Children of about eight want a robot that they have built themselves and can command without a phone. Parents and schools want a first lesson in programming that survives the living-room floor. We need a programmable wheeled toy robot, sold as a kit. The child keys a route into the robot itself. It drives the route, turns away from obstacles ahead, answers a clap, draws with an ordinary felt pen and picks up small steel things such as paper clips. It needs a face and limbs that the child can pose by hand and that stay as set.

It is used indoors, on tables and smooth floors. It must meet EN 71-1 and EN IEC 62115, and its cells may be reached only with a tool.

Cost matters much: this is a middle-priced toy from a shop shelf. The maker is a toy company with its own assembly hall. Its suppliers cover die casting, printing, blow and injection moulding, wire and sheet work, board assembly, textiles, turned parts, thermoforming and catalogue motors.

| Need | Target or limit |
|---|---|
| Volume | 100,000 a year |
| Size, ready to drive, without pen | at most 215 long, 195 wide, 170 high (mm) |
| Mass with cells | at most 550 g |
| Speed | 0.15 to 0.25 m/s |
| Supply | household cells, 6 V; 2 h of mixed play at 1.8 W |
| Pen | 8 to 10 mm barrel, 10 g |
| Steel things carried | 20 g |
| Child's hand on chest or pen | 10 N, driving pose holds |
| Drop | 850 mm onto a hard floor |

---

**What the child's hand and floor ask**

At the 550 g limit the robot weighs 5.4 N, and a fall from 850 mm brings 0.55 × 9.81 × 0.85 = 4.6 J. That calls for tough plastics and closed shells. The 10 N hand loads the joints far more than the robot's own weight does.

**Leaning on its forearms**

An upright figure on two wheels needs a third support. With the same links it would also stand 35 (axle) + 74 (to the shoulder) + 49 (to the ear) + 44 (antenna) = 202 mm high, over the 170 limit. So the body leans forward and rests on free rollers at the forearms, 78 mm ahead of the axle. The antenna tips then stand at 150 mm. The arms become working parts, and steering needs only two driven wheels, 114 mm apart. The rollers skid sideways in turns.

**From 9,000 rpm to a walking pace**

A 130-size brushed motor is cheap and runs on 6 V. Under load it makes about 7,250 rpm. Four spur stages of 42 to 12 teeth give 3.5⁴ = 150, so a 70 mm wheel turns at 48 rpm and the robot drives at 0.18 m/s. Three stages would give 0.62 m/s.

Turning on the spot is the hardest regular load. Take half the weight on the rollers, with friction 0.4: 2.7 × 0.4 × 78 = 84 N mm. The wheels answer with 84 / 114 = 0.74 N each, or 0.026 N m. The motor's rated 0.5 mN m gives 0.05 N m after a third is lost in the gears.

End to end, the motors would push the wheel hubs out to about 176 mm. Instead they lie side by side, one ahead of the other and each crossing the centreline. Their axes are 22.8 mm apart for 20 mm cans, and the hubs stay within 150 mm.

The gears have module 0.5 and run on 2 mm steel pins. The compound gears are acetal. The motor's pinion and the output shaft are nylon, so the shaft runs on an unlike plastic in its acetal bearing.

**A wheel that gives way before the gears**

A child will shove the robot while pressing on it. Each tyre then carries (5.4 + 10) / 2 = 7.7 N and, with friction near 1, turns back with 0.27 N m. On the output wheel's 10.5 mm radius that is 26 N. With 3 mm of face and a form factor of 0.3, the last small gear's teeth see 26 / (3 × 0.5 × 0.3) = 58 MPa, which leaves acetal nothing for shock. So three fingers of the ABS rim ride over an acetal hub's six teeth at about 0.2 N m, which holds the teeth to 42 MPa.

The tyre is TPE, stretched 0.5 mm in radius over the rim. Its tread is hollow between two beads, so it yields on the floor.

**Two shells that part on the axes**

The torso splits into a belly shell and a back shell. The parting steps through both the shoulder axis and the wheel axle. Bearing seats, neck journals and shoulder pins therefore lie half in each shell and need no side slides. A left-right split would run through the seats of the keypad and the window. Four screws close the torso. Ribs cradle the gear cases and grip the battery box's flanges as the shells come together.

**Joints that click and then rest**

Motors in the arms would cost too much. Plain friction needs constant squeeze, and plastics creep out of it. So every posed joint has a moulded spring finger that rests unstrained in a notch. The steps are 20°, or 45° at the wrists, and the driving pose is itself a notch.

With the child's 10 N above the shoulders, 63/78 of it reaches the rollers. With the weight, each roller carries 5.4 N. That acts 15 mm from the shoulder axis and 18 mm from the elbow axis: 0.08 and 0.10 N m. If the hand presses on the chest's front corner, 75 mm ahead of the axle and 30 mm aside, one roller carries about 8 N: 0.12 and 0.14 N m. The fingers are laid out to hold 0.15 and 0.19 N m.

**Pen behind, magnet below**

On the axle line a pen would turn on its own point, but the gear cases and motors fill that place. It stands 53.5 mm behind the axle, so a turn on the spot draws an arc. A light sleeve grips the barrel and floats 4.4 mm in its holder, so the pen's own weight keeps it on the paper.

The holder's guide runs on down to 2 mm above the floor, as a foot. Without it, a push of about 3 N on the holder would tip the robot back; with it, the rollers still lift, but only by 2.5 mm. The pen's tip is set 2 mm below the wheels, which leaves 2.4 mm of float, so the foot lands before the tip has to bear the push.

An 18 × 4 mm magnet lies on the 1.5 mm floor of the belly, 7 mm above the table, under a bridge that is welded to the shell.

**Cells, boards and leads**

Two hours at 1.8 W and 6 V take 0.6 Ah. Four AA cells would give more, but they put about 92 g behind the axle, where four AAA cells put 46 g. AAA it is, behind a door with a captive screw.

A resettable fuse that holds 0.9 A sits between cells 2 and 3. Two stalled motors and the logic draw about 1 A and the slide switch bears only 0.3 A, so the switch merely gates a MOSFET.

The main board lies under the keys on the back. A small board behind the clear belly window carries two infrared pairs, and a third lights the eyes. The eyes' lead runs close to the neck's axis, so nodding hardly pulls it. Each lead to the main board has its own plug size and fits one socket only. Leads are 90 mm longer than their run, so they plug in while the torso lies open. Moulded forks with 0.75 mm slots grip the 1 mm battery and motor leads near their solder joints.

**Moulds for 100,000**

At this volume nearly every made piece is injection moulded. Shells and limbs are ABS with walls of about 1.5 mm and about a degree of draft. Window, visor, antennas, hands and rollers are clear polycarbonate. Contacts are stamped from 0.3 mm steel and nickel plated, and the cell springs are coiled. Of the 34 screws, all but the door's are one 2.6 mm thread-forming type in two lengths.

**Order of building**

The factory snaps each motor into its gear case and then presses on the pinion, which is too wide for the case's hole. Pressed gear pins, staked contacts, soldered joints and the magnet under its welded bridge are factory work too. The rest is screws, plugs and snaps:

1. Close the drives.
2. Fit window and pen holder in the belly shell, then drives, battery box and neck.
3. Fit board and keypad to the back shell, plug in the leads and close the torso.
4. Build the head on the neck.
5. Slip on the antennas, then snap on visor, wheels and arms.
6. Put in the cells.

To change cells, take the pen out first, since it stands behind the door.

**Check against the brief**

- Volume: the moulded and stamped pieces suit 100,000 a year; mould cavities and the time for the factory's work have still to be worked out.
- Size: met, against 215, 195 and 170 mm. Length is about 190 mm from fingers to pen holder, width 174 over the rollers, height 150, or 155 with the head right back.
- Mass: estimated at 400 g; with every lead and hidden part it may near 460 g. Met on either figure, to be weighed.
- Speed: met by calculation at 6 V, 0.18 m/s; missed once the cells sag below about 5 V, where it falls under 0.15. Moves are timed, with no encoder, so distances shrink too. The gears' reduction must be lowered until nearly spent cells still give 0.15 m/s, with the controller throttling the motors on fresh ones; the ratio, and what it takes from torque and running time, has to be worked out.
- Two hours: to be tested. Steady driving draws about 0.5 A, well above the average.
- Pen of 8 to 10 mm: the barrel fits the 10.4 mm bore, but the grip isn't shown. At 8 mm the finger presses with 0.3 N; with friction 0.2 on both sides that holds 0.12 N against the pen's 0.1 N, before the acetal creeps. The finger must press harder there, and be tried after a 10 mm pen has long stood in it. Lifting 20 g of steel: to be tested.
- 10 N hand: met by calculation on the chest; the clicks' torque is to be tested. A push on the pen passes through its tip to the paper. On the pen's holder the limit is met by calculation, thanks to the foot: at 400 g, with half the weight on the rollers, 2.0 × 78 / 53.5 = 3 N is enough to lift them, but they rise only 2.5 mm before the foot's rear edge lands, 61.3 mm behind the axle. It then carries (10 × 53.5 − 2.0 × 78) / 61.3 = 6 N. The arms are unloaded meanwhile and keep their pose.
- Drop, EN 71-1 and EN IEC 62115: to be tested. Under a screwed bridge the magnet would lie loose in the kit, and a child could swallow it, so the factory fits it and welds the bridge down. The weld must hold through these tests, for a loose magnet of this size breaks the toy limit: even in ferrite, with about 0.08 T at its face, its flux index is 0.08² × 254 = 1.6 T² mm², against 0.5. If the weld gives way, it must be made stronger.
- Keyed routes, obstacles and claps: provided for, to be tested. So are building by eight-year-olds and limbs that stay as set.
- Cells only with a tool: met, since the door's screw needs a screwdriver.
- Cost: not costed; pieces, moulds and factory work must be priced before release.

Three weak spots remain. Motor stall is taken as 0.15 N m at the wheel, with half lost in the gears. If only a third is lost it reaches 0.20, and the clutch may click. The lower reduction that the speed needs cuts this torque in proportion; the clutch has to be worked out again with it. The belly and the fingers clear the floor by little more than 4 mm, which suits smooth floors and not deep carpet. The pen holder's foot clears it by only 2 mm. It may catch on edges, and once the rollers climb more than 2.5 mm it lands and takes load off the wheels, so its gap has to be tried.

The model below still has the 150 to 1 gears and the weak pen finger. Both hold up its release, for the brief's limits on speed and pen.

design.py (build123d, millimetres) builds the pieces and their assembly, and ends with product, the parts list, where each made piece names the folder of its shop programs. Its other words: bodies: what moves as one, the first standing still; joins: how the copies of a body hold; joints: a tree, each at 0 in the pose drawn; stops: copies that meet at the end of a range; couples: gears, screws, belts and cables; followers: pushed along until they touch; rolls: how it runs on the floor; cables: drawn only; order: each copy with the way it comes from, and how far; show: about six seconds of the product at work; along: threaded on before the wire is fixed; limbs: a latch, tab or flap that bends as part of its piece; yearly: how many are made in a year; spec: the ratings, loads, sizes and flows of such a product; drives: what moves each axis; tools: tool points with their payload. Part 1 of 3:

FILE: design.py
"""Mio, a programmable toy robot: two driven wheels, posable arms, neck, visor and antennas."""
import math
from functools import cache

from build123d import *


# ---------------------------------------------------------------- general
WALL, THIN = 1.5, 1.5  # walls of the shells and of small pieces
DRAFT, CORE_DRAFT = 1.0, 0.6
PLAY = 0.25  # running fits, on the diameter
SEAM = 0.1  # each shell stops this short of the parting
SCREW_D, SCREW_HEAD_D, SHORT, LONG = 2.6, 4.9, 8, 10  # thread-forming screws
PILOT_D, CLEAR_D, BOSS_D, WELL_D, WELL_WALL = 2.15, 2.9, 5.5, 5.6, 1.3
BIG_PIN_D, BIG_SLOT, SMALL_PIN_D, SMALL_SLOT, BARB = 9, 2, 6, 1.6, 0.45
# Posed joints click from notch to notch on moulded fingers, which rest unstrained in a notch
CLICK, NOTCH_FLANK, NOTCH_PLAY = 20, 45, 0.03  # degrees between notches, half a notch's angle, room under a tooth's point
LEAD_IN, RIB_T, RIB_DRAFT = 0.3, 1.1, 0.5

# ---------------------------------------------------------------- axes (y, z), all along x
AXLE, SHOULDER, ELBOW, ROLLER, EAR = (0, 35), (-63, 74), (-60.3, 48), (-78, 14.6), (-100.5, 106)
HEAD_PITCH, FOREARM_PITCH = 21, 29
NECK_LENGTH = math.dist(SHOULDER, EAR)
NECK_PITCH = math.degrees(math.atan2(SHOULDER[0] - EAR[0], EAR[1] - SHOULDER[1]))
NECK_RANGE, SHOULDER_RANGE, ELBOW_RANGE = (-8, 65), (-70, 20), (-39, 60)
VISOR_RANGE, ANTENNA_RANGE = (-61, 6), (-70, 30)

# ---------------------------------------------------------------- torso: side outlines are (y, z, corner radius)
PARTING = [(-140, 80), (-81, 80), (-78, SHOULDER[1]), (-38, SHOULDER[1]), (-33, AXLE[1]), (100, AXLE[1])]
CHEST = [(-83.4, 80, 25), (-82.4, 67, 22), (-70, 46, 9), (-48, 44, 8), (-37, 27, 6), (-2, 27, 6), (-2, 96, 6), (-73, 96, 9), (-82.8, 88, 9)]
CHEST_HALF, CHEST_LEVEL, CHEST_LEAN, CHEST_EDGE = 33, 62, 0.8, 4
DECK = [(-70.5, 86, 2.5), (-6.6, 86, 2.5), (-7.4, 106.3, 2.5), (-69.5, 100, 4)]
DECK_HALF, DECK_LEVEL, DECK_LEAN, DECK_EDGE = 31.2, 96, 2, 1
RIDGE = [(-29.7, 28, 3), (16, 28, 3), (15, 88, 12), (10, 99, 6), (-9.5, 101, 3), (-28.6, 59, 20)]
RIDGE_HALF, RIDGE_LEVEL, RIDGE_LEAN, RIDGE_EDGE = 40.3, 64.5, 8, 2.5
HIPS_LOW = [(-30.6, 45, 4.5), (-30, 4.5, 29), (22, 4.5, 25), (42.3, 24, 12), (42.7, 45, 4.5)]
HIPS_HIGH = [(-30.65, 25, 4.5), (42.7, 25, 4.5), (42, 52, 6), (10, 62, 20), (-14, 62, 14), (-30.2, 46, 14)]
HIPS_HALF, HIPS_LEAN, HIPS_EDGE = 45.6, 1.5, 4
# z, front, rear, half width, front radius, rear radius
HUMP = [(30, -22, 41.9, 44.2, 16, 15), (64, -19, 41.2, 42.6, 16, 15), (80, -12, 39.8, 40.4, 16, 15), (91, -6, 34.5, 37.8, 15, 14), (97, -2, 25, 34.3, 11, 11), (98.8, 2, 16, 29, 5, 5)]
# z, front, half width of the front, half width, set-back of the corners
ABDOMEN = [(48, -73, 15, 31.2, 6.2), (44, -71.6, 15, 30.7, 6), (38, -66.4, 14, 29.5, 6), (30, -61.7, 14, 28, 6.5), (22, -57.5, 13, 27.5, 7.5), (14, -50, 13, 27, 7.5), (8.5, -40, 12, 25, 7), (5.5, -27, 10, 20, 6)]
ABDOMEN_REAR, WAIST_ROOM_Y = 6, -68.4
DRUM_R, DRUM_X = 13.5, 39.5
SPIGOT_D, SPIGOT_X = 14, 43.3
SHOULDER_BARB_X, SHOULDER_TIP_X = 55.2, 61.6
STOP_LUG_W, STOP_LUG_R, STOP_RIB_T = 3, 18, 2  # behind the drum, between two ribs of the guard
DRUM_TOOTH_R, DRUM_TOOTH_X, SHOULDER_CLICKS = DRUM_R + 0.9, 37.2, range(-60, 21, CLICK)  # on top of the drum, under the guard
NECK_SLOT_HALF, NECK_SLOT_REAR, SADDLE_T, SADDLE_HALF = 16.6, -68, 2.6, 8.6
NECK_SILL, NECK_SILL_R, NECK_SILL_FALL = (-74, 55.6), 2.5, 35  # the opening's lower edge is bevelled
EMBLEM, EMBLEM_R, EMBLEM_TILT, EMBLEM_RISE = (-66.4, 37.8), 8.8, 35, 1.7
WINDOW = [(-4.5, 17.8, 2), (4.5, 17.8, 2), (17.3, 24.2, 3), (17.8, 29.6, 2), (0, 28.6, 40), (-17.8, 29.6, 2), (-17.3, 24.2, 3)]  # (x, z)
WINDOW_REAR, BEZEL_W, BEZEL_RISE = -50, 2.8, 0.8
STUD, STUD_D, STUD_RISE = (6.5, 15.2), 4, 1.6  # (x, z), on each side under the window
TRAY_HALF, TRAY_FRONT, TRAY_REAR, TRAY_FLOOR = 29, -57, -9, 92  # inside
NOTCH_FRONT, NOTCH_REAR, NOTCH_Z = -42, -27, 96
TRIM_HALF, TRIM_WALL, TRIM_PEG, TRIM_PEG_R, TRIM_PEG_X = 32, 1.2, (2.6, 95.4), 2.7, 35
TRIM = [(-6.6, TRAY_FLOOR + 0.2), (9.4, TRAY_FLOOR + 0.2), (9, 100.5, 1.5), (-2, 107.8, 1.5), (-6.2, 107.8, 0.8)]
TRIM_SCREWS, TRIM_TAB, TRIM_TAB_HALF = [(20, 1), (-20, 1)], [(0.9, 102.5), (6.7, 100.5), (6.4, 111.2, 1.2), (1.2, 111.2, 1.2)], 6.5
CHEST_SCREW, CHEST_SCREW_Z, TAIL_SCREW, TAIL_SCREW_Z = (25.3, SHOULDER[0]), 58, (34.5, 37.6), AXLE[1] - SEAM
GUIDE_RIBS = [(CHEST_HALF + 0.15, -43, SHOULDER[1]), (HIPS_HALF, -17, AXLE[1]), (HIPS_HALF, 26, AXLE[1])]
MAGNET_Y, MAGNET_Z, MAGNET_D, MAGNET_H, MAGNET_PEG_X, MAGNET_BOSS_Z = -15, 7, 18, 4, 12.8, 15.5
CRADLE_X, CRADLE_SPAN, CRADLE_TOP, CRADLE_LIP_Z = 18.5, (-20.5, 14.5), (41, 30), 26.5  # under each gear case: front and rear
KEEPER_X, KEEPER_HALF, KEEPER_Z = 16.9, 7, 69  # over each gear case
BOX_RIB_X, BOX_RIB_Y, BOX_RIB_LAP = 16, 23.5, 3.6  # the battery box's flanges lie in notches of these ribs
PEN_Y, PEN_SCREW_Y, PEN_Z, PEN_TONGUE_HALF = 53.5, 33, 27.5, 5
PEN_BORE, PEN_SLEEVE_D, PEN_SLEEVE, PEN_GUIDE_D, PEN_DROP = 10.4, 13, (-18, 5.5), 16, PEN_Z - 2  # the guide ends 2 above the floor, as a foot
PEN_TAB_HALF, PEN_TAB_L, PEN_FLOAT = 3.1, 14, 4.4  # the sleeve's tab rises from the holder's tongue to the battery box
PEN_FINGER, PEN_FINGER_HALF = [(4.95, 3.5), (1.8, -16), (2.1, -16.8), (2.8, -16.8), (5.95, 3.5)], 2.5  # (y, z)

# ---------------------------------------------------------------- drive unit: z outward from the motor's face
DRIVE_X, DRIVE_TILT = 15, 25
MODULE, PINION_TEETH, WHEEL_TEETH, SHIFT, BACKLASH = 0.5, 12, 42, 0.3, 0.07
CENTRES = MODULE * (PINION_TEETH + WHEEL_TEETH) / 2
STAGE = WHEEL_TEETH / PINION_TEETH
GEAR_W, PINION_W, GEAR_STEP, FIRST_GEAR_Z = 3, 4, 3.6, 2.6
GEAR_PIN_D, GEAR_PIN_L, GEAR_PIN_Z, GEAR_BORE, PIN_PRESS, PRESS = 2, 20, -1.2, 2.12, 0.09, 0.08
PINION_Z, PINION_HUB_D, PINION_END_T = FIRST_GEAR_Z - 0.5, 4.2, 1
CASE_R, CASE_H, CASE_WALL, CASE_FLOOR, LID_T = 13.2, 17.4, 1.3, 1.6, 1.6
CASE_END, CASE_SCREWS = 39.4, [(0, -14.8), (7.6, 31.6)]
DRIVE_SCREW, DRIVE_EAR_Z, DRIVE_EAR_T = (28.5, 19), 26, 1.8
MOTOR_D, MOTOR_FLATS, MOTOR_L, MOTOR_BOSS_D, MOTOR_SHAFT_D, MOTOR_SHAFT_L, TERMINAL_Y = 20, 15, 25, 6, 2, 9.5, 3.5  # size 130
MOTOR_PLAY, KNURLS, MOTOR_REAR_BOSS = 0.3, 10, 2
MOTOR_CLIP = (-8.5, 12)
SHAFT_D, SHAFT_FLATS, SHAFT_CORE, BEARING_OD, BEARING_END = 7.6, 6.2, 1.6, 11.6, 31.8
WHEEL_TURN = -4 * 360 / WHEEL_TEETH

# ---------------------------------------------------------------- wheel: z outward from the tyre's inner side
WHEEL_X, TYRE_R, TYRE_W, RIM_R, FLANGE_R = 49, 35, 16, 32, 32.5
TYRE_SHOULDER = 1.8
RIM_T, TYRE_STRETCH, TYRE_BEAD, TYRE_HOLLOW = 1.1, 0.5, 2.4, 1  # the tread is hollow between two beads
# Slip clutch: three fingers of the rim ride over the hub's teeth at about 0.2 N m, above the motor's stall and below what the gears bear
HUB_D, HUB_TEETH, HUB_TOOTH_R, HUB_TOOTH_Z, COLLAR_R, COLLAR_Z = 11, 6, 6.25, 14, 8.3, 3.5
CLUTCH_FINGER, CLUTCH_FINGER_W = [(5.5, COLLAR_Z), (5.63, 16.5), (7, 16.5), (7.4, COLLAR_Z)], 6.5  # (radius, z)
DISC = [(32.5, 16), (32.4, 17.3, 1), (30, 19.2, 5), (23.2, 20.4, 0.6), (22.4, 19.2), (21, 19.4), (20.6, 20.2), (15, 21.5), (14.6, 22.2), (13.2, 22.3), (12.8, 24.6, 2), (11, 26, 1), (8.1, 26, 0.5), (7.8, 19.5)]
DISC_INSIDE = [(9.3, 17.7), (9.5, 22), (11.3, 22), (11.6, 20.3), (22, 17.6), (25, 18), (29.2, 17.2), (29.7, 16)]
WHEEL_SCREW_R, WHEEL_SCREW_ANGLE, WHEEL_SCREW_Z, PAD_Z, SOCKET_Z = 21, 51, 13, 21.2, 19.5

# ---------------------------------------------------------------- arm
GUARD_X, GUARD_TIP_R, FOREARM_X = 33.7, 4.5, 61.5
GUARD = [(24.3, 0), (23.8, 7, 14), (19.5, 14.6, 14), (13.7, 18), (13.2, 19.4, 0.8), (11.7, 19.9), (11.3, 21.3, 0.6), (10, 21.7), (9.75, 28.1, 1), (7.2, 28.1, 0.6), (7, 21.3)]
GUARD_INSIDE = [(22.5, -1), (22.1, 6.5, 12), (18.3, 13.2, 12), (12.3, 16.6), (10.2, 18.4)]
PANEL, PANEL_RISE = [(12, -17), (18.3, -8, 12), (18.3, 6, 20), (17.2, 11.5, 5), (17.4, 15.8, 2.5), (10.5, 21.6, 8)], 0.6  # half its plan
LINK_FRONT, LINK_REAR, LINK_END_R, LINK_WALL, LINK_EDGE = -4.2, 5.6, 7.4, 1.4, 0.7
SLEEVE_Z, SLEEVE_END = 6.2, 19
SHOULDER_FINGER, SHOULDER_FINGER_W = [(13.6, 16.6), (13.75, 0.8), (15.2, 0.8), (15.6, 15.5)], 7  # (radius, z); it holds 0.15 N m
SHOULDER_FINGER_AT = 90 - (SHOULDER_CLICKS[0] + SHOULDER_CLICKS[-1]) / 2
LINK_OUTER = (24, FOREARM_X - GUARD_X - 0.2)  # z at the shoulder and at the elbow
LINK_OPEN_SIDE = [(0, 11.6), (-11, 11.6), (-21, 16), (-40, 16)]
# along the forearm from the elbow, half height, half thickness
FOREARM = [(-46, 14.2, 12), (-38, 14.7, 12.3), (-30, 14.4, 12.3), (-21, 12.9, 11.7), (-13, 10.4, 10.7), (-8.4, 8.4, 9.6)]
WRIST, WRIST_END = -48.6, (11.6, 9.8)
ELBOW_BOSS_R, ELBOW_BOSS_H, ELBOW_RECESS_R, ELBOW_BARB, ELBOW_TIP = 8.2, 8.5, 5.6, 9.9, 11.8
ELBOW_STOP_R, ELBOW_STOP_T, ELBOW_STOP_Z = 11, 3.2, LINK_OUTER[1] - 4.5
ELBOW_EYE_D, ELBOW_PLAY, ELBOW_POST_HALF, ELBOW_BRIDGE_HALF = 10.6, 0.2, 2.2, 7  # a boxed post carries the forearm
ELBOW_FINGER, ELBOW_FINGER_W = (3.2, 4.1), 5  # the inner face at root and tip; the two hold 0.19 N m
ELBOW_NOTCH_R, ELBOW_FLANK, ELBOW_TOOTH_L = 5.9, 40, 1.3
FOREARM_SCREW, FOREARM_PEG = (-30, 0), (-16, 0)
LUG_R, LUG_H, LUG_BOSS_R, LUG_BOSS_H, LUG_SLEEVE_Z = 12.3, 8, 7, 11.3, 3.9
ROLLER_CUP = [(0, 0), (9.8, 0, 2), (13.8, 4, 6), (ROLLER[1], 9), (ROLLER[1] - 0.05, 10.5), (14.3, 13.8, 0.6), (12.9, 13.8, 0.6), (12.4, 4.8, 5), (9.2, 1.6, 1), (0, 1.6)]
ROLLER_RIBS, ROLLER_TREAD_Z = 9, 9
# (along, across) from the wrist
FINGERS = [(-2, -9, 0), (-2, 1, 0), (-8, 1, 1), (-9.5, -2.5, 1), (-12.5, -5.2, 1.5), (-16.7, -5.4, 1), (-18.7, -2.8, 0.8), (-22.6, -3.2, 1), (-24.3, -6, 1), (-21.7, -9.4, 2), (-17.7, -11.3, 2), (-8, -11, 2)]
THUMB = [(-2, 0, 0), (-2, 8.4, 0), (-13, 10, 3), (-20.5, 10, 2), (-25.6, 4.2, 1), (-24.3, 2, 0.8), (-21, 3.6, 1), (-18, 5, 1), (-12, 4.6, 1), (-8.5, 0, 0)]
HAND_POCKETS = [[(-3.8, -7.6, 0.5), (-3.8, -0.8, 0.5), (-7, -0.8, 0.5), (-8.2, -3.4, 0.5), (-8.2, -9.2, 0.5)], [(-9.6, -9.4, 0.5), (-9.6, -4.9, 0.4), (-12, -6.9, 0.8), (-15.9, -7, 0.5), (-15.9, -9.6, 0.5)],
                [(-17.4, -9.5, 0.5), (-17.8, -6.6, 0.5), (-19.4, -4.6, 0.5), (-21.7, -4.8, 0.5), (-22.4, -5.9, 0.5), (-20.6, -8.1, 0.8)],
                [(-3.8, 2.6, 0.5), (-3.8, 7.1, 0.5), (-10.6, 8.1, 0.5), (-10.6, 5.4, 0.5), (-8.4, 2.6, 0.5)], [(-12, 6.1, 0.5), (-12, 8.4, 0.5), (-19.7, 8.5, 0.5), (-22.6, 5.2, 0.3), (-18.4, 6.5, 0.8)]]
FINGERS_HALF, THUMB_HALF, HAND_FLANGE_R, HAND_FLANGE_T, STEM_D, STEM_L, STEM_HEAD_D = 9.5, 4.8, 11.8, 3, 8, 3.4, 11
STEM_END, WRIST_PLAY, WRIST_CLICK, WRIST_TOOTH_R = 7, 0.2, 45, 6.25  # teeth round the stem's head
WRIST_FINGER = [(6.85, 11), (6.6, 0.1), (6.15, 0.1), (5.6, 0.65), (5.5, 11)]  # (y, z); the two hold 0.02 N m, one each way
WRIST_FINGER_X, WRIST_FINGER_W = WRIST + 5.5, 2.6

# ---------------------------------------------------------------- neck: z along the stalk from the shoulder axis
BARREL_R, BARREL_HALF, STALK_R, STALK_L, JOURNAL_D, JOURNAL_X = 18.7, 16.2, 12, 25, 12, 20
NECK_SCREW_X, NECK_HOLE_D = 7, 8.2
NECK_NOTCH_R, NECK_CLICKS = BARREL_R - 0.8, range(0, 61, CLICK)  # in the cheeks' rims
NECK_FINGER_X, NECK_FINGER_Y, NECK_FINGER_T = (13.4, 17), SHOULDER[0] + BARREL_R + 0.2, (1.4, 2.2)  # tip and root; the two hold 0.13 N m

# ---------------------------------------------------------------- head: y rearward and z up from the ear axis, pitched
HEAD_FRONT, HEAD_REAR, HEAD_HALF, HEAD_WALL = -21.5, 46.5, 39, 1.5
CROWN = (27.4, 19, (2.15, 4.6, 2.9))  # height, y of the apex, fullness to the front, rear and side
JAW = (-26.6, -1, (4.2, 1.7, 3))
CREST_RISE, CREST_EDGE = 2.3, 1.1
CREST = [(0, -11.2), (12, -10.4), (21, -8), (25.8, -2), (25.4, 7), (19.9, 19), (12.6, 29), (0, 35)]
CREST_HOLLOW = [(0, -6.4), (8.5, -5.6), (14, -0.5), (13.2, 9), (9.4, 20), (6, 31), (0, 41)]
EAR_R, EAR_X, EAR_BARB_X, EAR_TIP_X = 12.3, 39.6, 50.2, 54.2
HEAD_SCREWS, HEAD_SCREW_Z = [(12, 37.5), (-12, 37.5)], 4
EAR_LUG, EAR_LUG_W, EAR_LUG_H = (7.8, 10.2), 3, 2.4  # radii, width and height of the antennas' stop
EAR_ROOT_D, EAR_ROOT_X, EAR_CHEEK_Y = 11.6, 43.8, 4.3
EAR_FINGER_Y, EAR_FINGER_Z, EAR_SLOT = (-5.7, -4.5), (0.2, 8.3), 1  # cut free in the pad, under the antenna's hub; it holds 0.01 N m
ANTENNA_NOTCH_R, ANTENNA_CLICK_AT = 6.45, 168
EAR_PIN_D, EAR_BARB = 8.6, 0.35
EAR_STEM_HALF, EAR_STEM_Z, EAR_STEM_T, EAR_STEM_X = 3, 2.4, (2.6, 1.5), 45.6  # each prong springs on a tapered stem inside the antenna's hub
VISOR_NOTCH_R, VISOR_TOOTH_L = 4.8, 1.6  # the upper prongs hold 0.1 N m
MASK = [(0, -8.8, 3.5), (8.5, -16.6, 7), (17, -19.2, 9), (29.2, -13, 10), (29.6, 3.4, 5.5), (17, 7.5, 20), (0, 8.7, 80), (-17, 7.5, 20), (-29.6, 3.4, 5.5), (-29.2, -13, 10), (-17, -19.2, 9), (-8.5, -16.6, 7)]
FACE_R, FACE_Y, FACE_Z, MASK_REAR = 88, -21.8, -1, -13.5
EYE, EYE_R, PUPIL_R, EYE_GAP, EYE_RISE = (17.7, -6.2), 8.5, 4.4, 1.8, 0.5
EYE_BOARD_Y, EYE_BOARD_HALF, EYE_BOARD_H = -10, 25.5, 17
VISOR_PLAN = [(0, -27.3, 150), (36, -25, 5), (47.7, -19.8, 2.5)]
VISOR_X, VISOR_LEVEL, VISOR_LEAN, VISOR_EYE_R = 47.7, 6, 9, 10.3
VISOR_FRONT = [(0, -18.6, 18), (12.9, -22.8, 1.5), (37, -14, 8), (VISOR_X - 1.7, -12.6), (50, -12.6), (50, 6.6), (VISOR_X - 1.7, 6.6), (36, 5.1, 10), (0, 7.9, 100)]
VISOR_SIDE = [(-35, 6.6), (-11, 6.6, 6), (-5.2, 8.9), (0, 0), (1.2, -10.2), (-14, -12.6, 10), (-35, -12.6)]
ANTENNA_X, ANTENNA_T, ANTENNA_R, ANTENNA_BORE, ANTENNA_EDGE = EAR_X + 0.2, 6, 12, 10.8, 0.75
ANTENNA = [(-4.5, 8), (8.2, 8), (8.3, 15.6, 6), (5.3, 26.3, 6), (6.8, 39.3, 3), (3, 43.9, 1.5), (0, 43.5, 1)]

# ---------------------------------------------------------------- electrics but for the keys
BOARD_T, BOARD_R, BOARD_HOLE_D = 1.2, 2, 2.9
MAIN_BOARD_Y, MAIN_BOARD_Z, MAIN_BOARD_W, MAIN_BOARD_L = -33, 94.4, 56, 46
BOARD_SCREWS = [(23.5, -51.5), (-23.5, -51.5), (12, -14.5), (-12, -14.5)]
KEYPAD_Z, KEYPAD_T, KEY_W, KEY_L, KEY_ARM, KEY_ARM_W, KEY_GAP, KEY_STEM_Z = 101, 1.6, 8, 6, 8, 4.4, 1, 98
KEY_ARM_T = 1  # thinner than the plate, so that it springs
KEYS = [(18.5, -38.5, 106.4, -1), (-18.5, -38.5, 106.4, 1), (22, -23.5, 109, -1), (-22, -23.5, 109, 1), (0, -48, 106.4, 1), (0, -31, 106.4, -1)]  # x, y, top, side of its arm
SENSOR_BOARD_Y, SENSOR_BOARD_HALF, SENSOR_BOARD_H, SENSOR_SCREW_Z = -46, 18, 14, 24.5
EMITTER_X, RECEIVER_X, SENSOR_Y, LAMP_HOLE_D, BAFFLE_T, BAFFLE_H = 6.6, 13, -0.8, 4.8, 1.2, 6.4
TONGUE_Z, TONGUE_SCREW_Y = 18, -32.5
SOUNDER, MICROPHONE = (0, -17.5), (-12, -50)
SOUND_HOLE_D, SOUND_RING_R = 1.6, 3.2
SWITCH, SWITCH_TRAVEL, LEVER_W, LEVER_TIP = (-25.4, (NOTCH_FRONT + NOTCH_REAR) / 2), 2, 1.5, 3.8  # C&K JS102011SAQN
SLIDER_X, SLIDER_L, KNOB_W, KNOB_X = (1.95, 3.2), 19.5, 4.4, 8.8  # from the switch's middle; the knob stands 3 proud of the deck
SLIDER_Z, KNOB_Z, SLIDER_SLOT_H = 0.1, NOTCH_Z - MAIN_BOARD_Z - BOARD_T + 0.2, 3  # from the board
SKIRT_X = (27.3, 28.5)  # shuts the other notch
PH, XH = (2, 1.95, -1.7, 2.8, 6, 8), (2.5, 2.45, -2.35, 3.4, 7, 9.8)  # JST: pitch, room past the end pins, front, rear, height, height when plugged
LEAD_D, CLIP_GAP, CLIP_L, CLIP_T, CLIP_H = 1, 0.75, 3, 1.2, 4.2  # 26 AWG, and the forks that grip it
# Each lead has a plug of its own size, so it fits one socket only: series, pins
PLUGS = {"battery": (XH, 2), "eyes": (PH, 2), "left motor": (PH, 3), "right motor": (PH, 4), "sensors": (PH, 5)}
MAIN_SOCKETS = {"battery": (8, -9), "left motor": (-0.8, -9), "eyes": (-8.9, -9), "right motor": (1.6, -2.7), "sensors": (-10.4, -2.7)}  # on the boards
SENSOR_SOCKET, EYE_SOCKET = (0, 3.7), (0, 0)
CELL_D, CELL_L, CELL_Z = 10.3, 44.3, (-19.5, -8.5, 8.5, 19.5)  # AAA, IEC LR03
BOX_Y, BOX_W, BOX_H, BOX_D, BOX_WALL, DOOR_T = 27.4, 53.6, 54.4, 14.6, 1.6, 1.6
BOX_FLANGE, BOX_FLANGE_HALF, BOX_PLAY = 3, 19, 0.1
CELL_Y, CELL_RIBS, CELL_RIB_Z = BOX_WALL + 6.2, (-14, 9), 5.6
PIP_GAP, PIP_RECESS = 4.3, 0.5  # two ribs admit only a plus pip (3.8 across, 0.8 high at least) to its contact
SPRING_D, SPRING_WIRE, SPRING_COILS, SPRING_FREE, SPRING_L = 4, 0.4, 4, 8, 5.2  # 3.8 N, within the 4.3 of a cell's minus pole; it closes solid without a set
WAIST_D, WAIST_L = 1.9, 2.6  # of the door's captive screw
STRIP_T, STRIP_R, CONTACT_W, CONTACT_H = 0.3, 0.4, 4, 9.2
BRIDGE_BAR, BRIDGE_PEG, TERMINAL_FOOT, TERMINAL_PEG = (1.1, 5.5), 3.3, 12.7, 9.7  # from the contact's back
TAG_L, TAG_HOLE_Z, TAG_HOLE_D = 5.8, -4.4, 0.8  # from the box's floor
CONTACT_PEG_D, CONTACT_HOLE_D, STAKE_D, STAKE_H = 2, 2.1, 3, 0.6
FUSE_D, FUSE_T, FUSE_LEG_D, FUSE_REACH = 7, 2.4, 0.6, 7.5

ADD, CUT, KEEP = Mode.ADD, Mode.SUBTRACT, Mode.INTERSECT
FRONT = Plane.XZ  # sketch (x, z); its normal points forward
SIDE = Plane.YZ  # sketch (y, z); its normal points to the robot's left


# ================================================================ sketch and solid helpers
def tan(degrees):
    return math.tan(math.radians(degrees))


def polar(r, degrees):
    return r * math.cos(math.radians(degrees)), r * math.sin(math.radians(degrees))


def outline(corners, inset=0.0, z=0.0):
    """A closed outline through corners (x, y) or (x, y, radius), moved inward by inset."""
    points = [Vector(c[0], c[1], z) for c in corners]
    if sum(a.cross(b).Z for a, b in zip(points, points[1:] + points[:1])) < 0:
        return outline(corners[::-1], inset, z)
    runs = []
    for k, (point, corner) in enumerate(zip(points, corners)):
        come, go = (point - points[k - 1]).normalized(), (points[(k + 1) % len(points)] - point).normalized()
        turn = math.atan2(come.cross(go).Z, come.dot(go))
        inward = Vector(-come.Y - go.Y, come.X + go.X).normalized()
        point += inward * inset / math.cos(turn / 2)
        radius = max(corner[2] - math.copysign(1, turn) * inset, 0.2) if len(corner) > 2 and corner[2] else 0
        reach = radius * abs(math.tan(turn / 2))
        runs.append((point - come * reach, point + inward * math.copysign(radius / math.cos(turn / 2) - radius, turn), point + go * reach, radius))
    edges = []
    for k, (start, middle, end, radius) in enumerate(runs):
        edges += [Edge.make_three_point_arc(start, middle, end)] if radius else []
        edges.append(Edge.make_line(end, runs[(k + 1) % len(runs)][0]))
    return Wire(edges)


def both_sides(half):
    """Corners of a symmetric outline from those of its right half."""
    return half + [(-c[0], *c[1:]) for c in half[::-1] if c[0]]


def rectangle(x0, x1, y0, y1, r=0):
    return [(x0, y0, r), (x1, y0, r), (x1, y1, r), (x0, y1, r)]


def prism(corners, z0, z1, draft=DRAFT, inset=0.0, on=Plane.XY):
    """The outline at z0, extruded to z1 and narrowing on its way."""
    if not draft:
        return on * Solid.extrude(Face(outline(corners, inset, z0)), (0, 0, z1 - z0))
    return on * Solid.make_loft([outline(corners, inset, z0), outline(corners, inset + abs(z1 - z0) * tan(draft), z1)], ruled=True)


def peg(at, d, z0, z1, draft=CORE_DRAFT, on=Plane.XY):
    """A round of diameter d at z0 that narrows toward z1."""
    base, length = Plane((*at, z0), x_dir=(1, 0, 0), z_dir=(0, 0, math.copysign(1, z1 - z0))), abs(z1 - z0)
    return on * (Solid.make_cone(d / 2, d / 2 - length * tan(draft), length, base) if draft else Solid.make_cylinder(d / 2, length, base))


def turned(corners, inset=0.0, angle=360, start=0, on=Plane.XY):
    """The outline (radius, z) revolved about z."""
    return on * Solid.revolve(Plane.XZ * Face(outline(corners, inset)), angle, Axis.Z).rotate(Axis.Z, start)


def block(x0, x1, y0, y1, z0, z1):
    return Solid.make_box(x1 - x0, y1 - y0, z1 - z0, Plane((x0, y0, z0)))


def pair(solid):
    """A feature and its image on the robot's other side."""
    return [solid, solid.mirror(Plane.YZ)]


def smooth(rows, count=12):
    """Rows at even steps on curves that pass through the given rows and never overshoot them."""
    steps = [math.hypot(b[0] - a[0], max(abs(v - u) for u, v in zip(a[1:4], b[1:4]))) for a, b in zip(rows, rows[1:])]
    rates = [[(v - u) / h for u, v in zip(a, b)] for a, b, h in zip(rows, rows[1:], steps)]
    slopes = [rates[0], *([2 * p * q / (p + q) if p * q > 0 else 0 for p, q in zip(a, b)] for a, b in zip(rates, rates[1:])), rates[-1]]
    out = []
    for i in range(count):
        s, k = i * sum(steps) / (count - 1), 0
        while k < len(steps) - 1 and s > steps[k]:
            s, k = s - steps[k], k + 1
        t, h = s / steps[k], steps[k]
        out.append([(1 + 2 * t) * (1 - t) ** 2 * a + t * (1 - t) ** 2 * h * p + t * t * (3 - 2 * t) * b + t * t * (t - 1) * h * q for a, b, p, q in zip(rows[k], rows[k + 1], slopes[k], slopes[k + 1])])
    return out


def split_pin(d, slot, root, barb, tip, on=Plane.XY, catch=BARB):
    """The two prongs of a snap pin along z for an eye of diameter d, with a slot along x. Each nose is the shank's round, set off toward y,
    so it passes the eye once the prong has closed by the catch."""
    r, way, taper = (d - PLAY) / 2, math.copysign(1, tip - root), abs(barb - root) * tan(CORE_DRAFT)
    shank = turned([(0, root), (r + taper, root), (r, barb), (0, barb)])
    nose = turned([(0, barb), (r - 0.04, barb), (r - 0.04, barb + 0.7 * way), (r - 1.2, (barb + 2 * tip) / 3, d / 2), (slot / 2 + 0.25, tip), (0, tip)])
    prong = shank.fuse(Pos(0, PLAY / 2 + catch) * nose) & block(-d, d, slot / 2, d, *sorted((root - way, tip + way)))
    return [on * (Rot(0, 0, turn) * prong.solid()) for turn in (0, 180)]


def notch(r, depth, angle, z0, z1, on=Plane.XY, flank=NOTCH_FLANK, draft=0, point=0):
    """A V along z at that angle. Its point lies at radius r, and it opens over depth: outward if that is positive."""
    half = abs(depth) * tan(flank)
    return on * (Rot(0, 0, angle) * prism([(r, 0, point), (r + depth, half), (r + depth, -half)], z0, z1, draft))


def tooth(r, depth, angle, z0, z1, on=Plane.XY, flank=NOTCH_FLANK):
    """What lies in such a notch, with a rounded point."""
    return notch(r + math.copysign(NOTCH_PLAY, depth), depth, angle, z0, z1, on, flank, point=0.25)


def finger(view, width):
    """A spring finger along z from its side view (radius, z), whose first two corners are its root and its tip."""
    root, tip = view[0][1], view[1][1]
    return prism(view, -width, width, 0, on=FRONT) & prism(rectangle(0, 30, -width / 2, width / 2), root, tip, RIB_DRAFT)


def lead_in(at, d, z, way):
    """The chamfer at the mouth of a bore that runs from z toward 'way'."""
    return Pos(*at) * turned([(0, z), (d / 2 + LEAD_IN, z), (d / 2 - 0.1, z + way * (LEAD_IN + 0.1)), (0, z + way * (LEAD_IN + 0.1))])


def rib(x, y0, y1, tip, root, t=RIB_T):
    """A rib along y, t thick at its tip."""
    return prism(rectangle(x - t / 2, x + t / 2, y0, y1), tip, root, -RIB_DRAFT)


def lead_clip(at):
    """A fork on the underside of z = 0, which grips leads that run along x: they are pressed in over its lead-in, and it squeezes their insulation."""
    jaw = prism(rectangle(-CLIP_L / 2, CLIP_L / 2, CLIP_GAP / 2, CLIP_GAP / 2 + CLIP_T), 0.2, -CLIP_H, RIB_DRAFT)
    jaw = jaw.chamfer(LEAD_IN, None, [jaw.edges().group_by(Axis.Z)[0].sort_by(Axis.Y)[0]])
    return [Pos(*at) * Rot(0, 0, a) * jaw for a in (0, 180)]


def pin_eye(d, mouth, end, on=Plane.XY):
    """A cored bore that narrows to d at its end, with its lead-in."""
    way, r = math.copysign(1, end - mouth), d / 2 + abs(end - mouth) * tan(CORE_DRAFT)
    return turned([(0, mouth - way), (r + 0.5, mouth - way), (r + 0.5, mouth), (r - 0.6 * tan(CORE_DRAFT), mouth + 0.6 * way), (d / 2, end), (0, end)], on=on)


def well(at, floor, mouth, d=WELL_D, through=WALL + 1):
    """The hollow that takes a screw's head, and the hole for its shank."""
    way = math.copysign(1, mouth - floor)
    profile = [(0, floor - way * through), (CLEAR_D / 2, floor - way * through), (CLEAR_D / 2, floor), (d / 2, floor), (d / 2 + abs(mouth - floor) * tan(CORE_DRAFT), mouth), (0, mouth)]
    return Pos(*at) * turned(profile)


def pilot(at, mouth, end, on=Plane.XY):
    """The cored hole for a thread-forming screw, with its lead-in."""
    way = math.copysign(1, end - mouth)
    return on * (Pos(*at) * turned([(0, mouth - 0.2 * way), (SCREW_D / 2 + 0.1, mouth - 0.2 * way), (PILOT_D / 2, mouth + 0.4 * way), (PILOT_D / 2 - abs(end - mouth) * tan(CORE_DRAFT), end), (0, end)]))


def boss(at, top, root, d=BOSS_D, on=Plane.XY):
    return peg(at, d, top, root, -CORE_DRAFT, on)


# ================================================================ torso
def slab(profile, half, level, lean, edge, inset=0.0):
    """A side outline extruded across the robot between two leaning flanks, with rounded edges."""
    with BuildPart() as body:
        add(prism(profile, -60, 60, 0, inset, SIDE))
        flank = [(half - inset - (z - level) * tan(lean), z) for z in (0, 120)]
        add(prism(both_sides(flank), -100, 100, 0, on=FRONT), mode=KEEP)
        if edge - inset > 0.3:
            fillet([e for f in body.faces() if abs(f.normal_at().X) > 0.9 for e in f.edges()], edge - inset)
    return body.part.solid()


@cache
def hump(inset):
    rows, (low, high) = smooth(HUMP), (HUMP[0][0], HUMP[-1][0])
    return Solid.make_loft([outline([(-w, y0, a), (w, y0, a), (w, y1, b), (-w, y1, b)], inset, z - inset * ((z - low) / (high - low)) ** 4) for z, y0, y1, w, a, b in rows])


@cache
def abdomen(inset):
    rows, (high, low) = smooth(ABDOMEN), (ABDOMEN[0][0], ABDOMEN[-1][0])
    plan = lambda y, flat, w, back: both_sides([(flat, y, 9), (w, y + back, 6), (w, ABDOMEN_REAR, 3)])
    return Solid.make_loft([outline(plan(*r[1:]), inset, r[0] + inset * (0.4 + 0.6 * ((high - r[0]) / (high - low)) ** 2)) for r in rows])


def drums(inset):
    """Each shoulder's drum, and on it the spigot that carries the arm."""
    def faced(d, x):
        end = both_sides([(x - inset - abs(dz) * tan(DRAFT), SHOULDER[1] + dz) for dz in (-15, 0, 15)])
        return pair(peg((0, 0), d - 2 * inset, CHEST_HALF - 3 - inset, x + 1, 0, SHOULDER_PLANE) & prism(end, 0, 100, 0, on=FRONT))

    return faced(2 * DRUM_R, DRUM_X) + faced(SPIGOT_D, SPIGOT_X)


SHOULDER_PLANE, AXLE_PLANE = Plane((0, *SHOULDER), x_dir=(0, 1, 0), z_dir=(1, 0, 0)), Plane((0, *AXLE), x_dir=(0, 1, 0), z_dir=(1, 0, 0))


@cache
def belly_form(inset):
    """The outer body of the belly shell, or with an inset the room in it."""
    chest = slab(CHEST, CHEST_HALF, CHEST_LEVEL, -CHEST_LEAN, CHEST_EDGE, inset)
    waist = abdomen(inset) & prism(rectangle(-40, 40, WAIST_ROOM_Y, 20), 50, 0) if inset else abdomen(0)
    return chest.fuse(slab(HIPS_LOW, HIPS_HALF, AXLE[1], -HIPS_LEAN, HIPS_EDGE, inset), waist, *drums(inset))


@cache
def back_form(inset):
    """The outer body of the back shell, or with an inset the room in it."""
    chest = slab(CHEST, CHEST_HALF, CHEST_LEVEL, CHEST_LEAN, CHEST_EDGE, inset)
    deck, ridge = slab(DECK, DECK_HALF, DECK_LEVEL, DECK_LEAN, DECK_EDGE, inset), slab(RIDGE, RIDGE_HALF, RIDGE_LEVEL, RIDGE_LEAN, RIDGE_EDGE, inset)
    return chest.fuse(deck, ridge, slab(HIPS_HIGH, HIPS_HALF, AXLE[1], HIPS_LEAN, HIPS_EDGE, inset), hump(inset), *drums(inset))


def beyond_parting(side, shift=SEAM):
    """All that lies above (1) or below (-1) the torso's parting."""
    return prism([*PARTING, (PARTING[-1][0], 200 * side), (PARTING[0][0], 200 * side)], -120, 120, 0, -shift, SIDE)


def neck_slot(side):
    """The opening in the chest in which the neck nods."""
    if side > 0:
        return prism(rectangle(-NECK_SLOT_HALF, NECK_SLOT_HALF, -95, NECK_SLOT_REAR, 1), 102, SHOULDER[1], -CORE_DRAFT)
    (y, z), fall = NECK_SILL, tan(NECK_SILL_FALL)
    mouth = FRONT.offset(-y - 2.5) * Face(outline(both_sides([(NECK_SLOT_HALF, z + 2.5 * fall, NECK_SILL_R), (NECK_SLOT_HALF + 45 * tan(CORE_DRAFT), z + 45)])))
    return Solid.extrude(mouth, (0, -20, -20 * fall))


def saddles(side):
    """The ribs that carry the neck's journals."""
    plan = rectangle(NECK_SLOT_HALF + 0.5, NECK_SLOT_HALF + 0.5 + SADDLE_T, SHOULDER[0] - SADDLE_HALF, SHOULDER[0] + SADDLE_HALF)
    return pair(prism(plan, SHOULDER[1] - side * 8, SHOULDER[1] + side * 60, -0.5))


def shoulder_pins(side):
    """Each shell carries one half of each split pin."""
    halves = split_pin(BIG_PIN_D, BIG_SLOT, SPIGOT_X - 0.5, SHOULDER_BARB_X, SHOULDER_TIP_X, SHOULDER_PLANE)
    return pair(max(halves, key=lambda s: side * s.center().Z))


def shared_seats():
    """The neck's journals and the drive units' bearings lie half in each shell."""
    return [peg((0, 0), JOURNAL_D + PLAY, -JOURNAL_X - 0.3, JOURNAL_X + 0.3, 0, SHOULDER_PLANE), *bearing_seats()]


def case_seat(x, play):
    """The room that the left gear case takes in a rib at x."""
    return side_place(x, AXLE, DRIVE_TILT) * prism(CASE, -2, 2, 0, (CASE_H + DRIVE_X - x) * tan(CORE_DRAFT) - play)


def cradles():
    """Each gear case lies in a rib near its inner end; a lip behind its floor takes a push on the wheel."""
    (front, rear), (horn, heel), under = CRADLE_SPAN, CRADLE_TOP, AXLE[1] - CASE_R - 0.3
    cradle = rib(CRADLE_X, front, rear, horn, 0).cut(block(0, 30, 0, 30, heel, 50), case_seat(CRADLE_X, 0.02))
    face = DRIVE_X - 0.15
    view = [(face - 3.6, 0), (CRADLE_X, 0), (CRADLE_X, under), (face, under), (face, CRADLE_LIP_Z - 1), (face - 0.8, CRADLE_LIP_Z), (face - 3, CRADLE_LIP_Z)]
    lip = prism(view, -2, 2, 0, on=FRONT) & prism(rectangle(0, 30, -RIB_T / 2, RIB_T / 2), CRADLE_LIP_Z, 0, -RIB_DRAFT)
    return [turn * part for turn in BOTH_DRIVES for part in (cradle, lip)]


def keepers():
    """The back shell shuts each gear case down in its cradle."""
    y = polar(CASE_END - CASE_R, 90 + DRIVE_TILT)[0]
    keeper = rib(KEEPER_X, y - KEEPER_HALF, y + KEEPER_HALF, KEEPER_Z, 100) - case_seat(KEEPER_X, 0.1)
    return [turn * keeper for turn in BOTH_DRIVES]


def box_ribs(side):
    """Two ribs in each shell back the battery box's floor, and hold its flange in a notch."""
    middle, front, rear = AXLE[1] + BOX_H / 2, BOX_Y - BOX_PLAY, BOX_Y + BOX_WALL + BOX_PLAY
    seat = BOX_H / 2 + BOX_D * tan(CORE_DRAFT) + (BOX_PLAY if side > 0 else 0)
    tip, floor = seat - BOX_RIB_LAP, BOX_H / 2 + BOX_FLANGE + 0.3
    room = [(front - 1, tip - 0.1), (front, tip + 1.2), (front + 0.04, floor), (rear - 0.04, floor), (rear, seat + 0.5), (rear + 0.5, seat), (60, seat), (60, tip - 0.1)]
    return pair(rib(BOX_RIB_X, BOX_RIB_Y, 45, middle + side * tip, middle + side * 60, WALL) - prism([(y, middle + side * z) for y, z in room], 0, 30, 0, on=SIDE))


def bearing_seats():
    return pair(peg((0, 0), BEARING_OD + PLAY, HIPS_HALF - 4, HIPS_HALF + 2, 0, AXLE_PLANE))


def pen_notch():
    return prism(rectangle(-PEN_TONGUE_HALF - 0.2, PEN_TONGUE_HALF + 0.2, 38, 45), PEN_Z - 0.1, 40, -3)


def window_opening():
    return prism(WINDOW, -WINDOW_REAR - 1, 70, -CORE_DRAFT, -0.15, FRONT)


def emblem_slit():
    """An arc that is open beside the emblem."""
    lying = lambda r, a: (polar(r, a)[0], EMBLEM[1] + polar(r, a)[1] * math.cos(math.radians(EMBLEM_TILT)))
    ends = [[lying(r, a) for a in (90, 40, -10)] for r in (EMBLEM_R + 0.3, EMBLEM_R + 1.7)]
    rim = Wire([Edge.make_three_point_arc(*ends[0]), Edge.make_line(ends[0][2], ends[1][2]), Edge.make_three_point_arc(*ends[1][::-1]), Edge.make_line(ends[1][0], ends[0][0])])
    return FRONT.offset(58) * Solid.extrude(Face(rim), (0, 0, 20))


BELLY_BOSSES = [(CHEST_SCREW, CHEST_SCREW_Z, 12), ((-CHEST_SCREW[0], CHEST_SCREW[1]), CHEST_SCREW_Z, 11), (TAIL_SCREW, AXLE[1], 12), ((-TAIL_SCREW[0], TAIL_SCREW[1]), AXLE[1], 12),
                (DRIVE_SCREW, DRIVE_EAR_Z, 12), ((-DRIVE_SCREW[0], -DRIVE_SCREW[1]), DRIVE_EAR_Z, 11), ((0, PEN_SCREW_Y), PEN_Z, 8.5), ((0, TONGUE_SCREW_Y), TONGUE_Z, 8),
                ((MAGNET_PEG_X, MAGNET_Y), MAGNET_BOSS_Z, 8), ((-MAGNET_PEG_X, MAGNET_Y), MAGNET_BOSS_Z, 8)]  # place, top, depth of the pilot


def make_belly_shell():
    seats = cradles() + box_ribs(-1)
    with BuildPart() as room:
        add(belly_form(WALL))
        add([boss(at, top, 0) for at, top, _ in BELLY_BOSSES] + saddles(-1) + seats, mode=CUT)
        add(Pos(0, MAGNET_Y) * turned([(MAGNET_D / 2 + 0.1, 0), (MAGNET_D / 2 + 1.5, 0), (MAGNET_D / 2 + 1.3, MAGNET_Z + 2.5), (MAGNET_D / 2 + 0.2, MAGNET_Z + 2.5)]), mode=CUT)
        add([r for x, y, z in GUIDE_RIBS for r in pair(prism(rectangle(x - WALL - 2.2, x + 1, y - 0.55, y + 0.55), z + 1, 0, -0.5))], mode=CUT)
    emblem = Plane((0, *EMBLEM), x_dir=(1, 0, 0), z_dir=(0, *polar(1, 180 + EMBLEM_TILT)))
    with BuildPart() as shell:
        add(belly_form(0))
        add(peg((0, 0), 2 * EMBLEM_R + 1.6, -1, EMBLEM_RISE, EMBLEM_TILT + 3, emblem))
        add(abdomen(-BEZEL_RISE) & prism(WINDOW, 46, 70, 3, -BEZEL_W - 0.6, FRONT))
        add(pair(abdomen(-STUD_RISE) & peg(STUD, STUD_D + 0.8, 47, 60, 3, FRONT)))
        add(room.part, mode=CUT)
        add(beyond_parting(1).cut(*seats), mode=CUT)
        add([r for x, y, z in GUIDE_RIBS for r in pair(prism(rectangle(x - WALL - 2.1, x - WALL - 0.3, y - 0.55, y + 0.55), z - 0.5, z + 2.5, 3))])
        add(shoulder_pins(-1))
        add([neck_slot(-1), window_opening(), emblem_slit(), *shared_seats()], mode=CUT)
        add(pen_notch(), mode=CUT)
        add([pilot(at, top, top - depth) for at, top, depth in BELLY_BOSSES], mode=CUT)
    return shell.part


def battery_opening():
    return prism(rectangle(-BOX_W / 2 - 0.3, BOX_W / 2 + 0.3, BOX_Y + BOX_WALL + 1, 60), AXLE[1] + BOX_H + 0.3, 20, -CORE_DRAFT)


def trim_notch():
    y, z, r = *TRIM_PEG, TRIM_PEG_R + 0.15
    return prism([(y - r + 0.1, z - r, r - 0.4), (y + r - 0.1, z - r, r - 0.4), (y + r + 4, z + 12), (y - r - 4, z + 12)], -45, 45, 0, on=SIDE)

TRAY_HOLE = both_sides([(NECK_FINGER_X[1], TRAY_FRONT - 3, 1), (NECK_FINGER_X[1], NECK_FINGER_Y + 0.2), (NECK_FINGER_X[0], NECK_FINGER_Y + 0.2), (NECK_FINGER_X[0], NECK_FINGER_Y + 4.4),
                        (NECK_FINGER_X[1], NECK_FINGER_Y + 4.4), (NECK_FINGER_X[1], -19, 1)])  # for the plugs and the neck's barrel
CHEST_WELLS, TAIL_WELLS = ([(s * x, y) for s in (1, -1)] for x, y in (CHEST_SCREW, TAIL_SCREW))


def neck_fingers():
    """They hang from the tray, and click into the rims of the neck's cheeks."""
    (x0, x1), y, (tip, root), low, top = NECK_FINGER_X, NECK_FINGER_Y, NECK_FINGER_T, SHOULDER[1] - 1.6, TRAY_FLOOR - WALL
    blade = prism([(y, low), (y + tip, low), (y + 0.2 + root, top + 0.1), (y + 0.2, top + 0.1), (y, SHOULDER[1] + 1.2)], x0, x1, 0, on=SIDE)
    taper = prism(rectangle(x0, x1, y - 2, y + 4), top + 0.1, low, RIB_DRAFT)
    return pair(blade.fuse(tooth(NECK_NOTCH_R, 1.1, 0, x0, x1, SHOULDER_PLANE)) & taper)


def drum_teeth():
    return [t for q in SHOULDER_CLICKS for t in pair(tooth(DRUM_TOOTH_R, -1.2, SHOULDER_FINGER_AT + q, CHEST_HALF - 1, DRUM_TOOTH_X, SHOULDER_PLANE))]


def well_tubes(chest_top, tail_top):
    """The tubes round the screw wells reach down to the belly's bosses."""
    spans = ((CHEST_WELLS, CHEST_SCREW_Z, chest_top), (TAIL_WELLS, TAIL_SCREW_Z, tail_top))
    return [Pos(*at) * Rot(0, 0, 90) * boss((0, 0), floor, top, WELL_D + 2 * WELL_WALL) for places, floor, top in spans for at in places]


def make_back_shell():
    with BuildPart() as room:
        add(back_form(WALL))
        add(prism(rectangle(-45, 45, TRAY_FRONT - WALL, TRIM[1][0] + 0.3 + WALL), TRAY_FLOOR - WALL, 115, -DRAFT), mode=CUT)
        add([boss(at, MAIN_BOARD_Z - LONG + 2, 100) for at in BOARD_SCREWS] + saddles(1) + keepers() + box_ribs(1), mode=CUT)
        add(well_tubes(115, 115), mode=CUT)
    with BuildPart() as shell:
        add(back_form(0))
        add(room.part, mode=CUT)
        add(beyond_parting(-1), mode=CUT)
        add(well_tubes(SHOULDER[1] + 1, AXLE[1] + 1) + shoulder_pins(1))
        lug = rectangle(CHEST_HALF - 1, DRUM_X - 1, SHOULDER[0] + DRUM_R - 1, SHOULDER[0] + STOP_LUG_R)
        add(pair(prism(lug, SHOULDER[1] + SEAM, SHOULDER[1] + SEAM + STOP_LUG_W)) + drum_teeth())
        add(prism(rectangle(-TRAY_HALF + 0.2, TRAY_HALF - 0.2, TRAY_FRONT, TRAY_REAR, 2), TRAY_FLOOR, 112, -DRAFT), mode=CUT)
        add(prism(rectangle(-TRIM_HALF - 0.3, TRIM_HALF + 0.3, TRIM[0][0] - 0.2, TRIM[1][0] + 0.3, 1), TRAY_FLOOR, 112, -DRAFT), mode=CUT)
        add([boss(at, MAIN_BOARD_Z, TRAY_FLOOR - 0.5) for at in BOARD_SCREWS])
        gap = [(NOTCH_FRONT, NOTCH_Z, 1), (NOTCH_REAR, NOTCH_Z, 1), (NOTCH_REAR + 0.5, 112), (NOTCH_FRONT - 0.5, 112)]
        add([prism(gap, -40, 40, 0, on=SIDE), trim_notch(), neck_slot(1), battery_opening(), *shared_seats()], mode=CUT)
        add([prism(TRAY_HOLE, TRAY_FLOOR + 1.4, TRAY_FLOOR - 3, 0), *(ear_hole(at, TRAY_FLOOR - WALL) for at in TRIM_SCREWS)], mode=CUT)
        add([well(at, CHEST_SCREW_Z + WALL, 112) for at in CHEST_WELLS] + [well(at, TAIL_SCREW_Z + WALL, 112) for at in TAIL_WELLS], mode=CUT)
        add([pilot(at, MAIN_BOARD_Z, MAIN_BOARD_Z - LONG) for at in BOARD_SCREWS], mode=CUT)
        add(neck_fingers())
    return shell.part


def trim_tab_room(wall):
    return slab([(TRIM_TAB[0][0] - 0.4, 95), (TRIM_TAB[1][0] + 0.2, 95), *TRIM_TAB[2:]], TRIM_TAB_HALF, 104, DRAFT, 0, wall)


def make_back_trim():
    with BuildPart() as trim:
        add(slab(TRIM, TRIM_HALF, TRAY_FLOOR, DRAFT, 0))
        hollow = [(TRIM[0][0] - 0.1, TRAY_FLOOR - 4), (TRIM[1][0] + 0.2, TRAY_FLOOR - 4), *TRIM[2:]]
        add(slab(TRIM_TAB, TRIM_TAB_HALF, 104, DRAFT, 0))
        add([slab(hollow, TRIM_HALF, TRAY_FLOOR, DRAFT, 0, TRIM_WALL), trim_tab_room(TRIM_WALL)], mode=CUT)
        add(pair(peg(TRIM_PEG, 2 * TRIM_PEG_R, TRIM_HALF - 1, TRIM_PEG_X, 0, SIDE)))
        add([boss(at, TRAY_FLOOR, 110) & slab(hollow, TRIM_HALF, TRAY_FLOOR, DRAFT, 0, 0.5) for at in TRIM_SCREWS])
        add([pilot(at, TRAY_FLOOR, TRAY_FLOOR + 11) for at in TRIM_SCREWS], mode=CUT)
    return trim.part


def make_belly_window():
    with BuildPart() as window:
        add(abdomen(-0.3) & prism(WINDOW, -WINDOW_REAR, 70, CORE_DRAFT, on=FRONT))
        add(abdomen(1.1) & prism(WINDOW, -WINDOW_REAR - 1, 70, CORE_DRAFT, 1.3, FRONT), mode=CUT)
        nose = [(0, 19.5), (6, 24.2), (0, 27), (-6, 24.2)]
        add(prism(nose, 55, 61.6, 14, on=FRONT) - abdomen(0.6))
        ridge = both_sides([(0, 22.9), (15.4, 25.6), (15.4, 27.2), (0, 24.7)])
        add((abdomen(-0.9) & prism(ridge, 54, 63, 2, on=FRONT)) - abdomen(0.6))
        add(boss((0, SENSOR_SCREW_Z), BAFFLE_T - SENSOR_BOARD_Y, 62, on=FRONT) & abdomen(0.5))
        add(prism(rectangle(-0.7, 0.7, SENSOR_SCREW_Z, 28), -WINDOW_REAR, 62, -CORE_DRAFT, on=FRONT) & abdomen(0.5))
        tongue = [(y, TONGUE_Z + THIN - (y - TONGUE_SCREW_Y) * tan(CORE_DRAFT)) for y in (TONGUE_SCREW_Y + 3, -58)]
        add(prism([*tongue, *((y, TONGUE_Z) for y, _ in tongue[::-1])], -4, 4, 0, on=SIDE) & abdomen(0.5))
        add(ear_hole((0, TONGUE_SCREW_Y), TONGUE_Z), mode=CUT)
        add(pilot((0, SENSOR_SCREW_Z), BAFFLE_T - SENSOR_BOARD_Y, 10 - SENSOR_BOARD_Y, FRONT), mode=CUT)
    return window.part


def ear_hole(at, z):
    return peg(at, CLEAR_D, z - 1, z + 3, 0)


def make_magnet_holder():
    """A bridge that holds the magnet down in its ring; z = 0 lies on the magnet. Its pegs find the bores of two bosses, to which it is welded
    by ultrasound; as moulded, a ridge 0.3 high round each peg melts into the boss."""
    rise = MAGNET_BOSS_Z - MAGNET_Z - MAGNET_H
    with BuildPart() as holder:
        with BuildSketch(Plane.XY.offset(rise)):
            SlotCenterToCenter(2 * MAGNET_PEG_X, 8)
            Circle(MAGNET_D / 2 + 1)
        extrude(amount=THIN)
        add(peg((0, 0), MAGNET_D - 1, rise, 0, 3))
        add(peg((0, 0), MAGNET_D - 1 - 2 * THIN, rise + THIN, THIN, 3), mode=CUT)
        add(pair(peg((MAGNET_PEG_X, 0), 1.9, rise + 0.1, rise - 2.5)))
    return holder.part


def make_pen_holder():
    """The guide in which the pen's sleeve floats, on a ribbed tongue. It runs on down as a foot; the origin lies under its screw."""
    y, top, inner = PEN_Y - PEN_SCREW_Y, AXLE[1] - PEN_Z - 0.3, PEN_TONGUE_HALF - 0.1 - WALL
    with BuildPart() as holder:
        add(prism(rectangle(-PEN_TONGUE_HALF, PEN_TONGUE_HALF, -3.4, y - 3, 1), 0, WALL))
        add(pair(prism(rectangle(inner, inner + WALL, -2, y - 3), 0, top - 0.3)))
        add([peg((0, y), PEN_GUIDE_D, 0, top), peg((0, y), PEN_GUIDE_D, 0, -PEN_DROP, RIB_DRAFT)])
        add([Pos(0, y) * pin_eye(PEN_SLEEVE_D + PLAY - 2 * (PEN_DROP + WALL) * tan(CORE_DRAFT), top, -PEN_DROP), ear_hole((0, 0), 0)], mode=CUT)
        add(prism(rectangle(-inner - 0.05, inner + 0.05, y - PEN_GUIDE_D / 2 - 1, y), WALL, top, -DRAFT), mode=CUT)
    return holder.part


def pen_window():
    """The sleeve is open behind its finger, down to its lower end."""
    return prism(rectangle(-PEN_FINGER_HALF - 1, PEN_FINGER_HALF + 1, 3.6, 9), PEN_FINGER[0][1], PEN_SLEEVE[0], -RIB_DRAFT)


def make_pen_sleeve():
    """Its finger clamps a felt pen of 8 to 10 mm with 0.3 to 2.5 N. Set with its tip 2 mm below the wheels, the pen rests on the paper by its weight; z = 0 lies on the holder's tongue."""
    low, high = PEN_SLEEVE
    with BuildPart() as sleeve:
        add([peg((0, 0), PEN_SLEEVE_D, 0, low), peg((0, 0), PEN_SLEEVE_D, 0, high)])
        add(prism(rectangle(-PEN_TAB_HALF, PEN_TAB_HALF, -PEN_TAB_L, 0, 1), 0, THIN))
        add([peg((0, 0), PEN_BORE, low, high, -RIB_DRAFT), pen_window()], mode=CUT)
        add(prism([*PEN_FINGER, (PEN_FINGER[-1][0], high), (PEN_FINGER[0][0] + 0.4, high)], -PEN_FINGER_HALF, PEN_FINGER_HALF, 0, on=SIDE) & prism(rectangle(-PEN_FINGER_HALF, PEN_FINGER_HALF, 0, 9), high, low, RIB_DRAFT))
    return sleeve.part
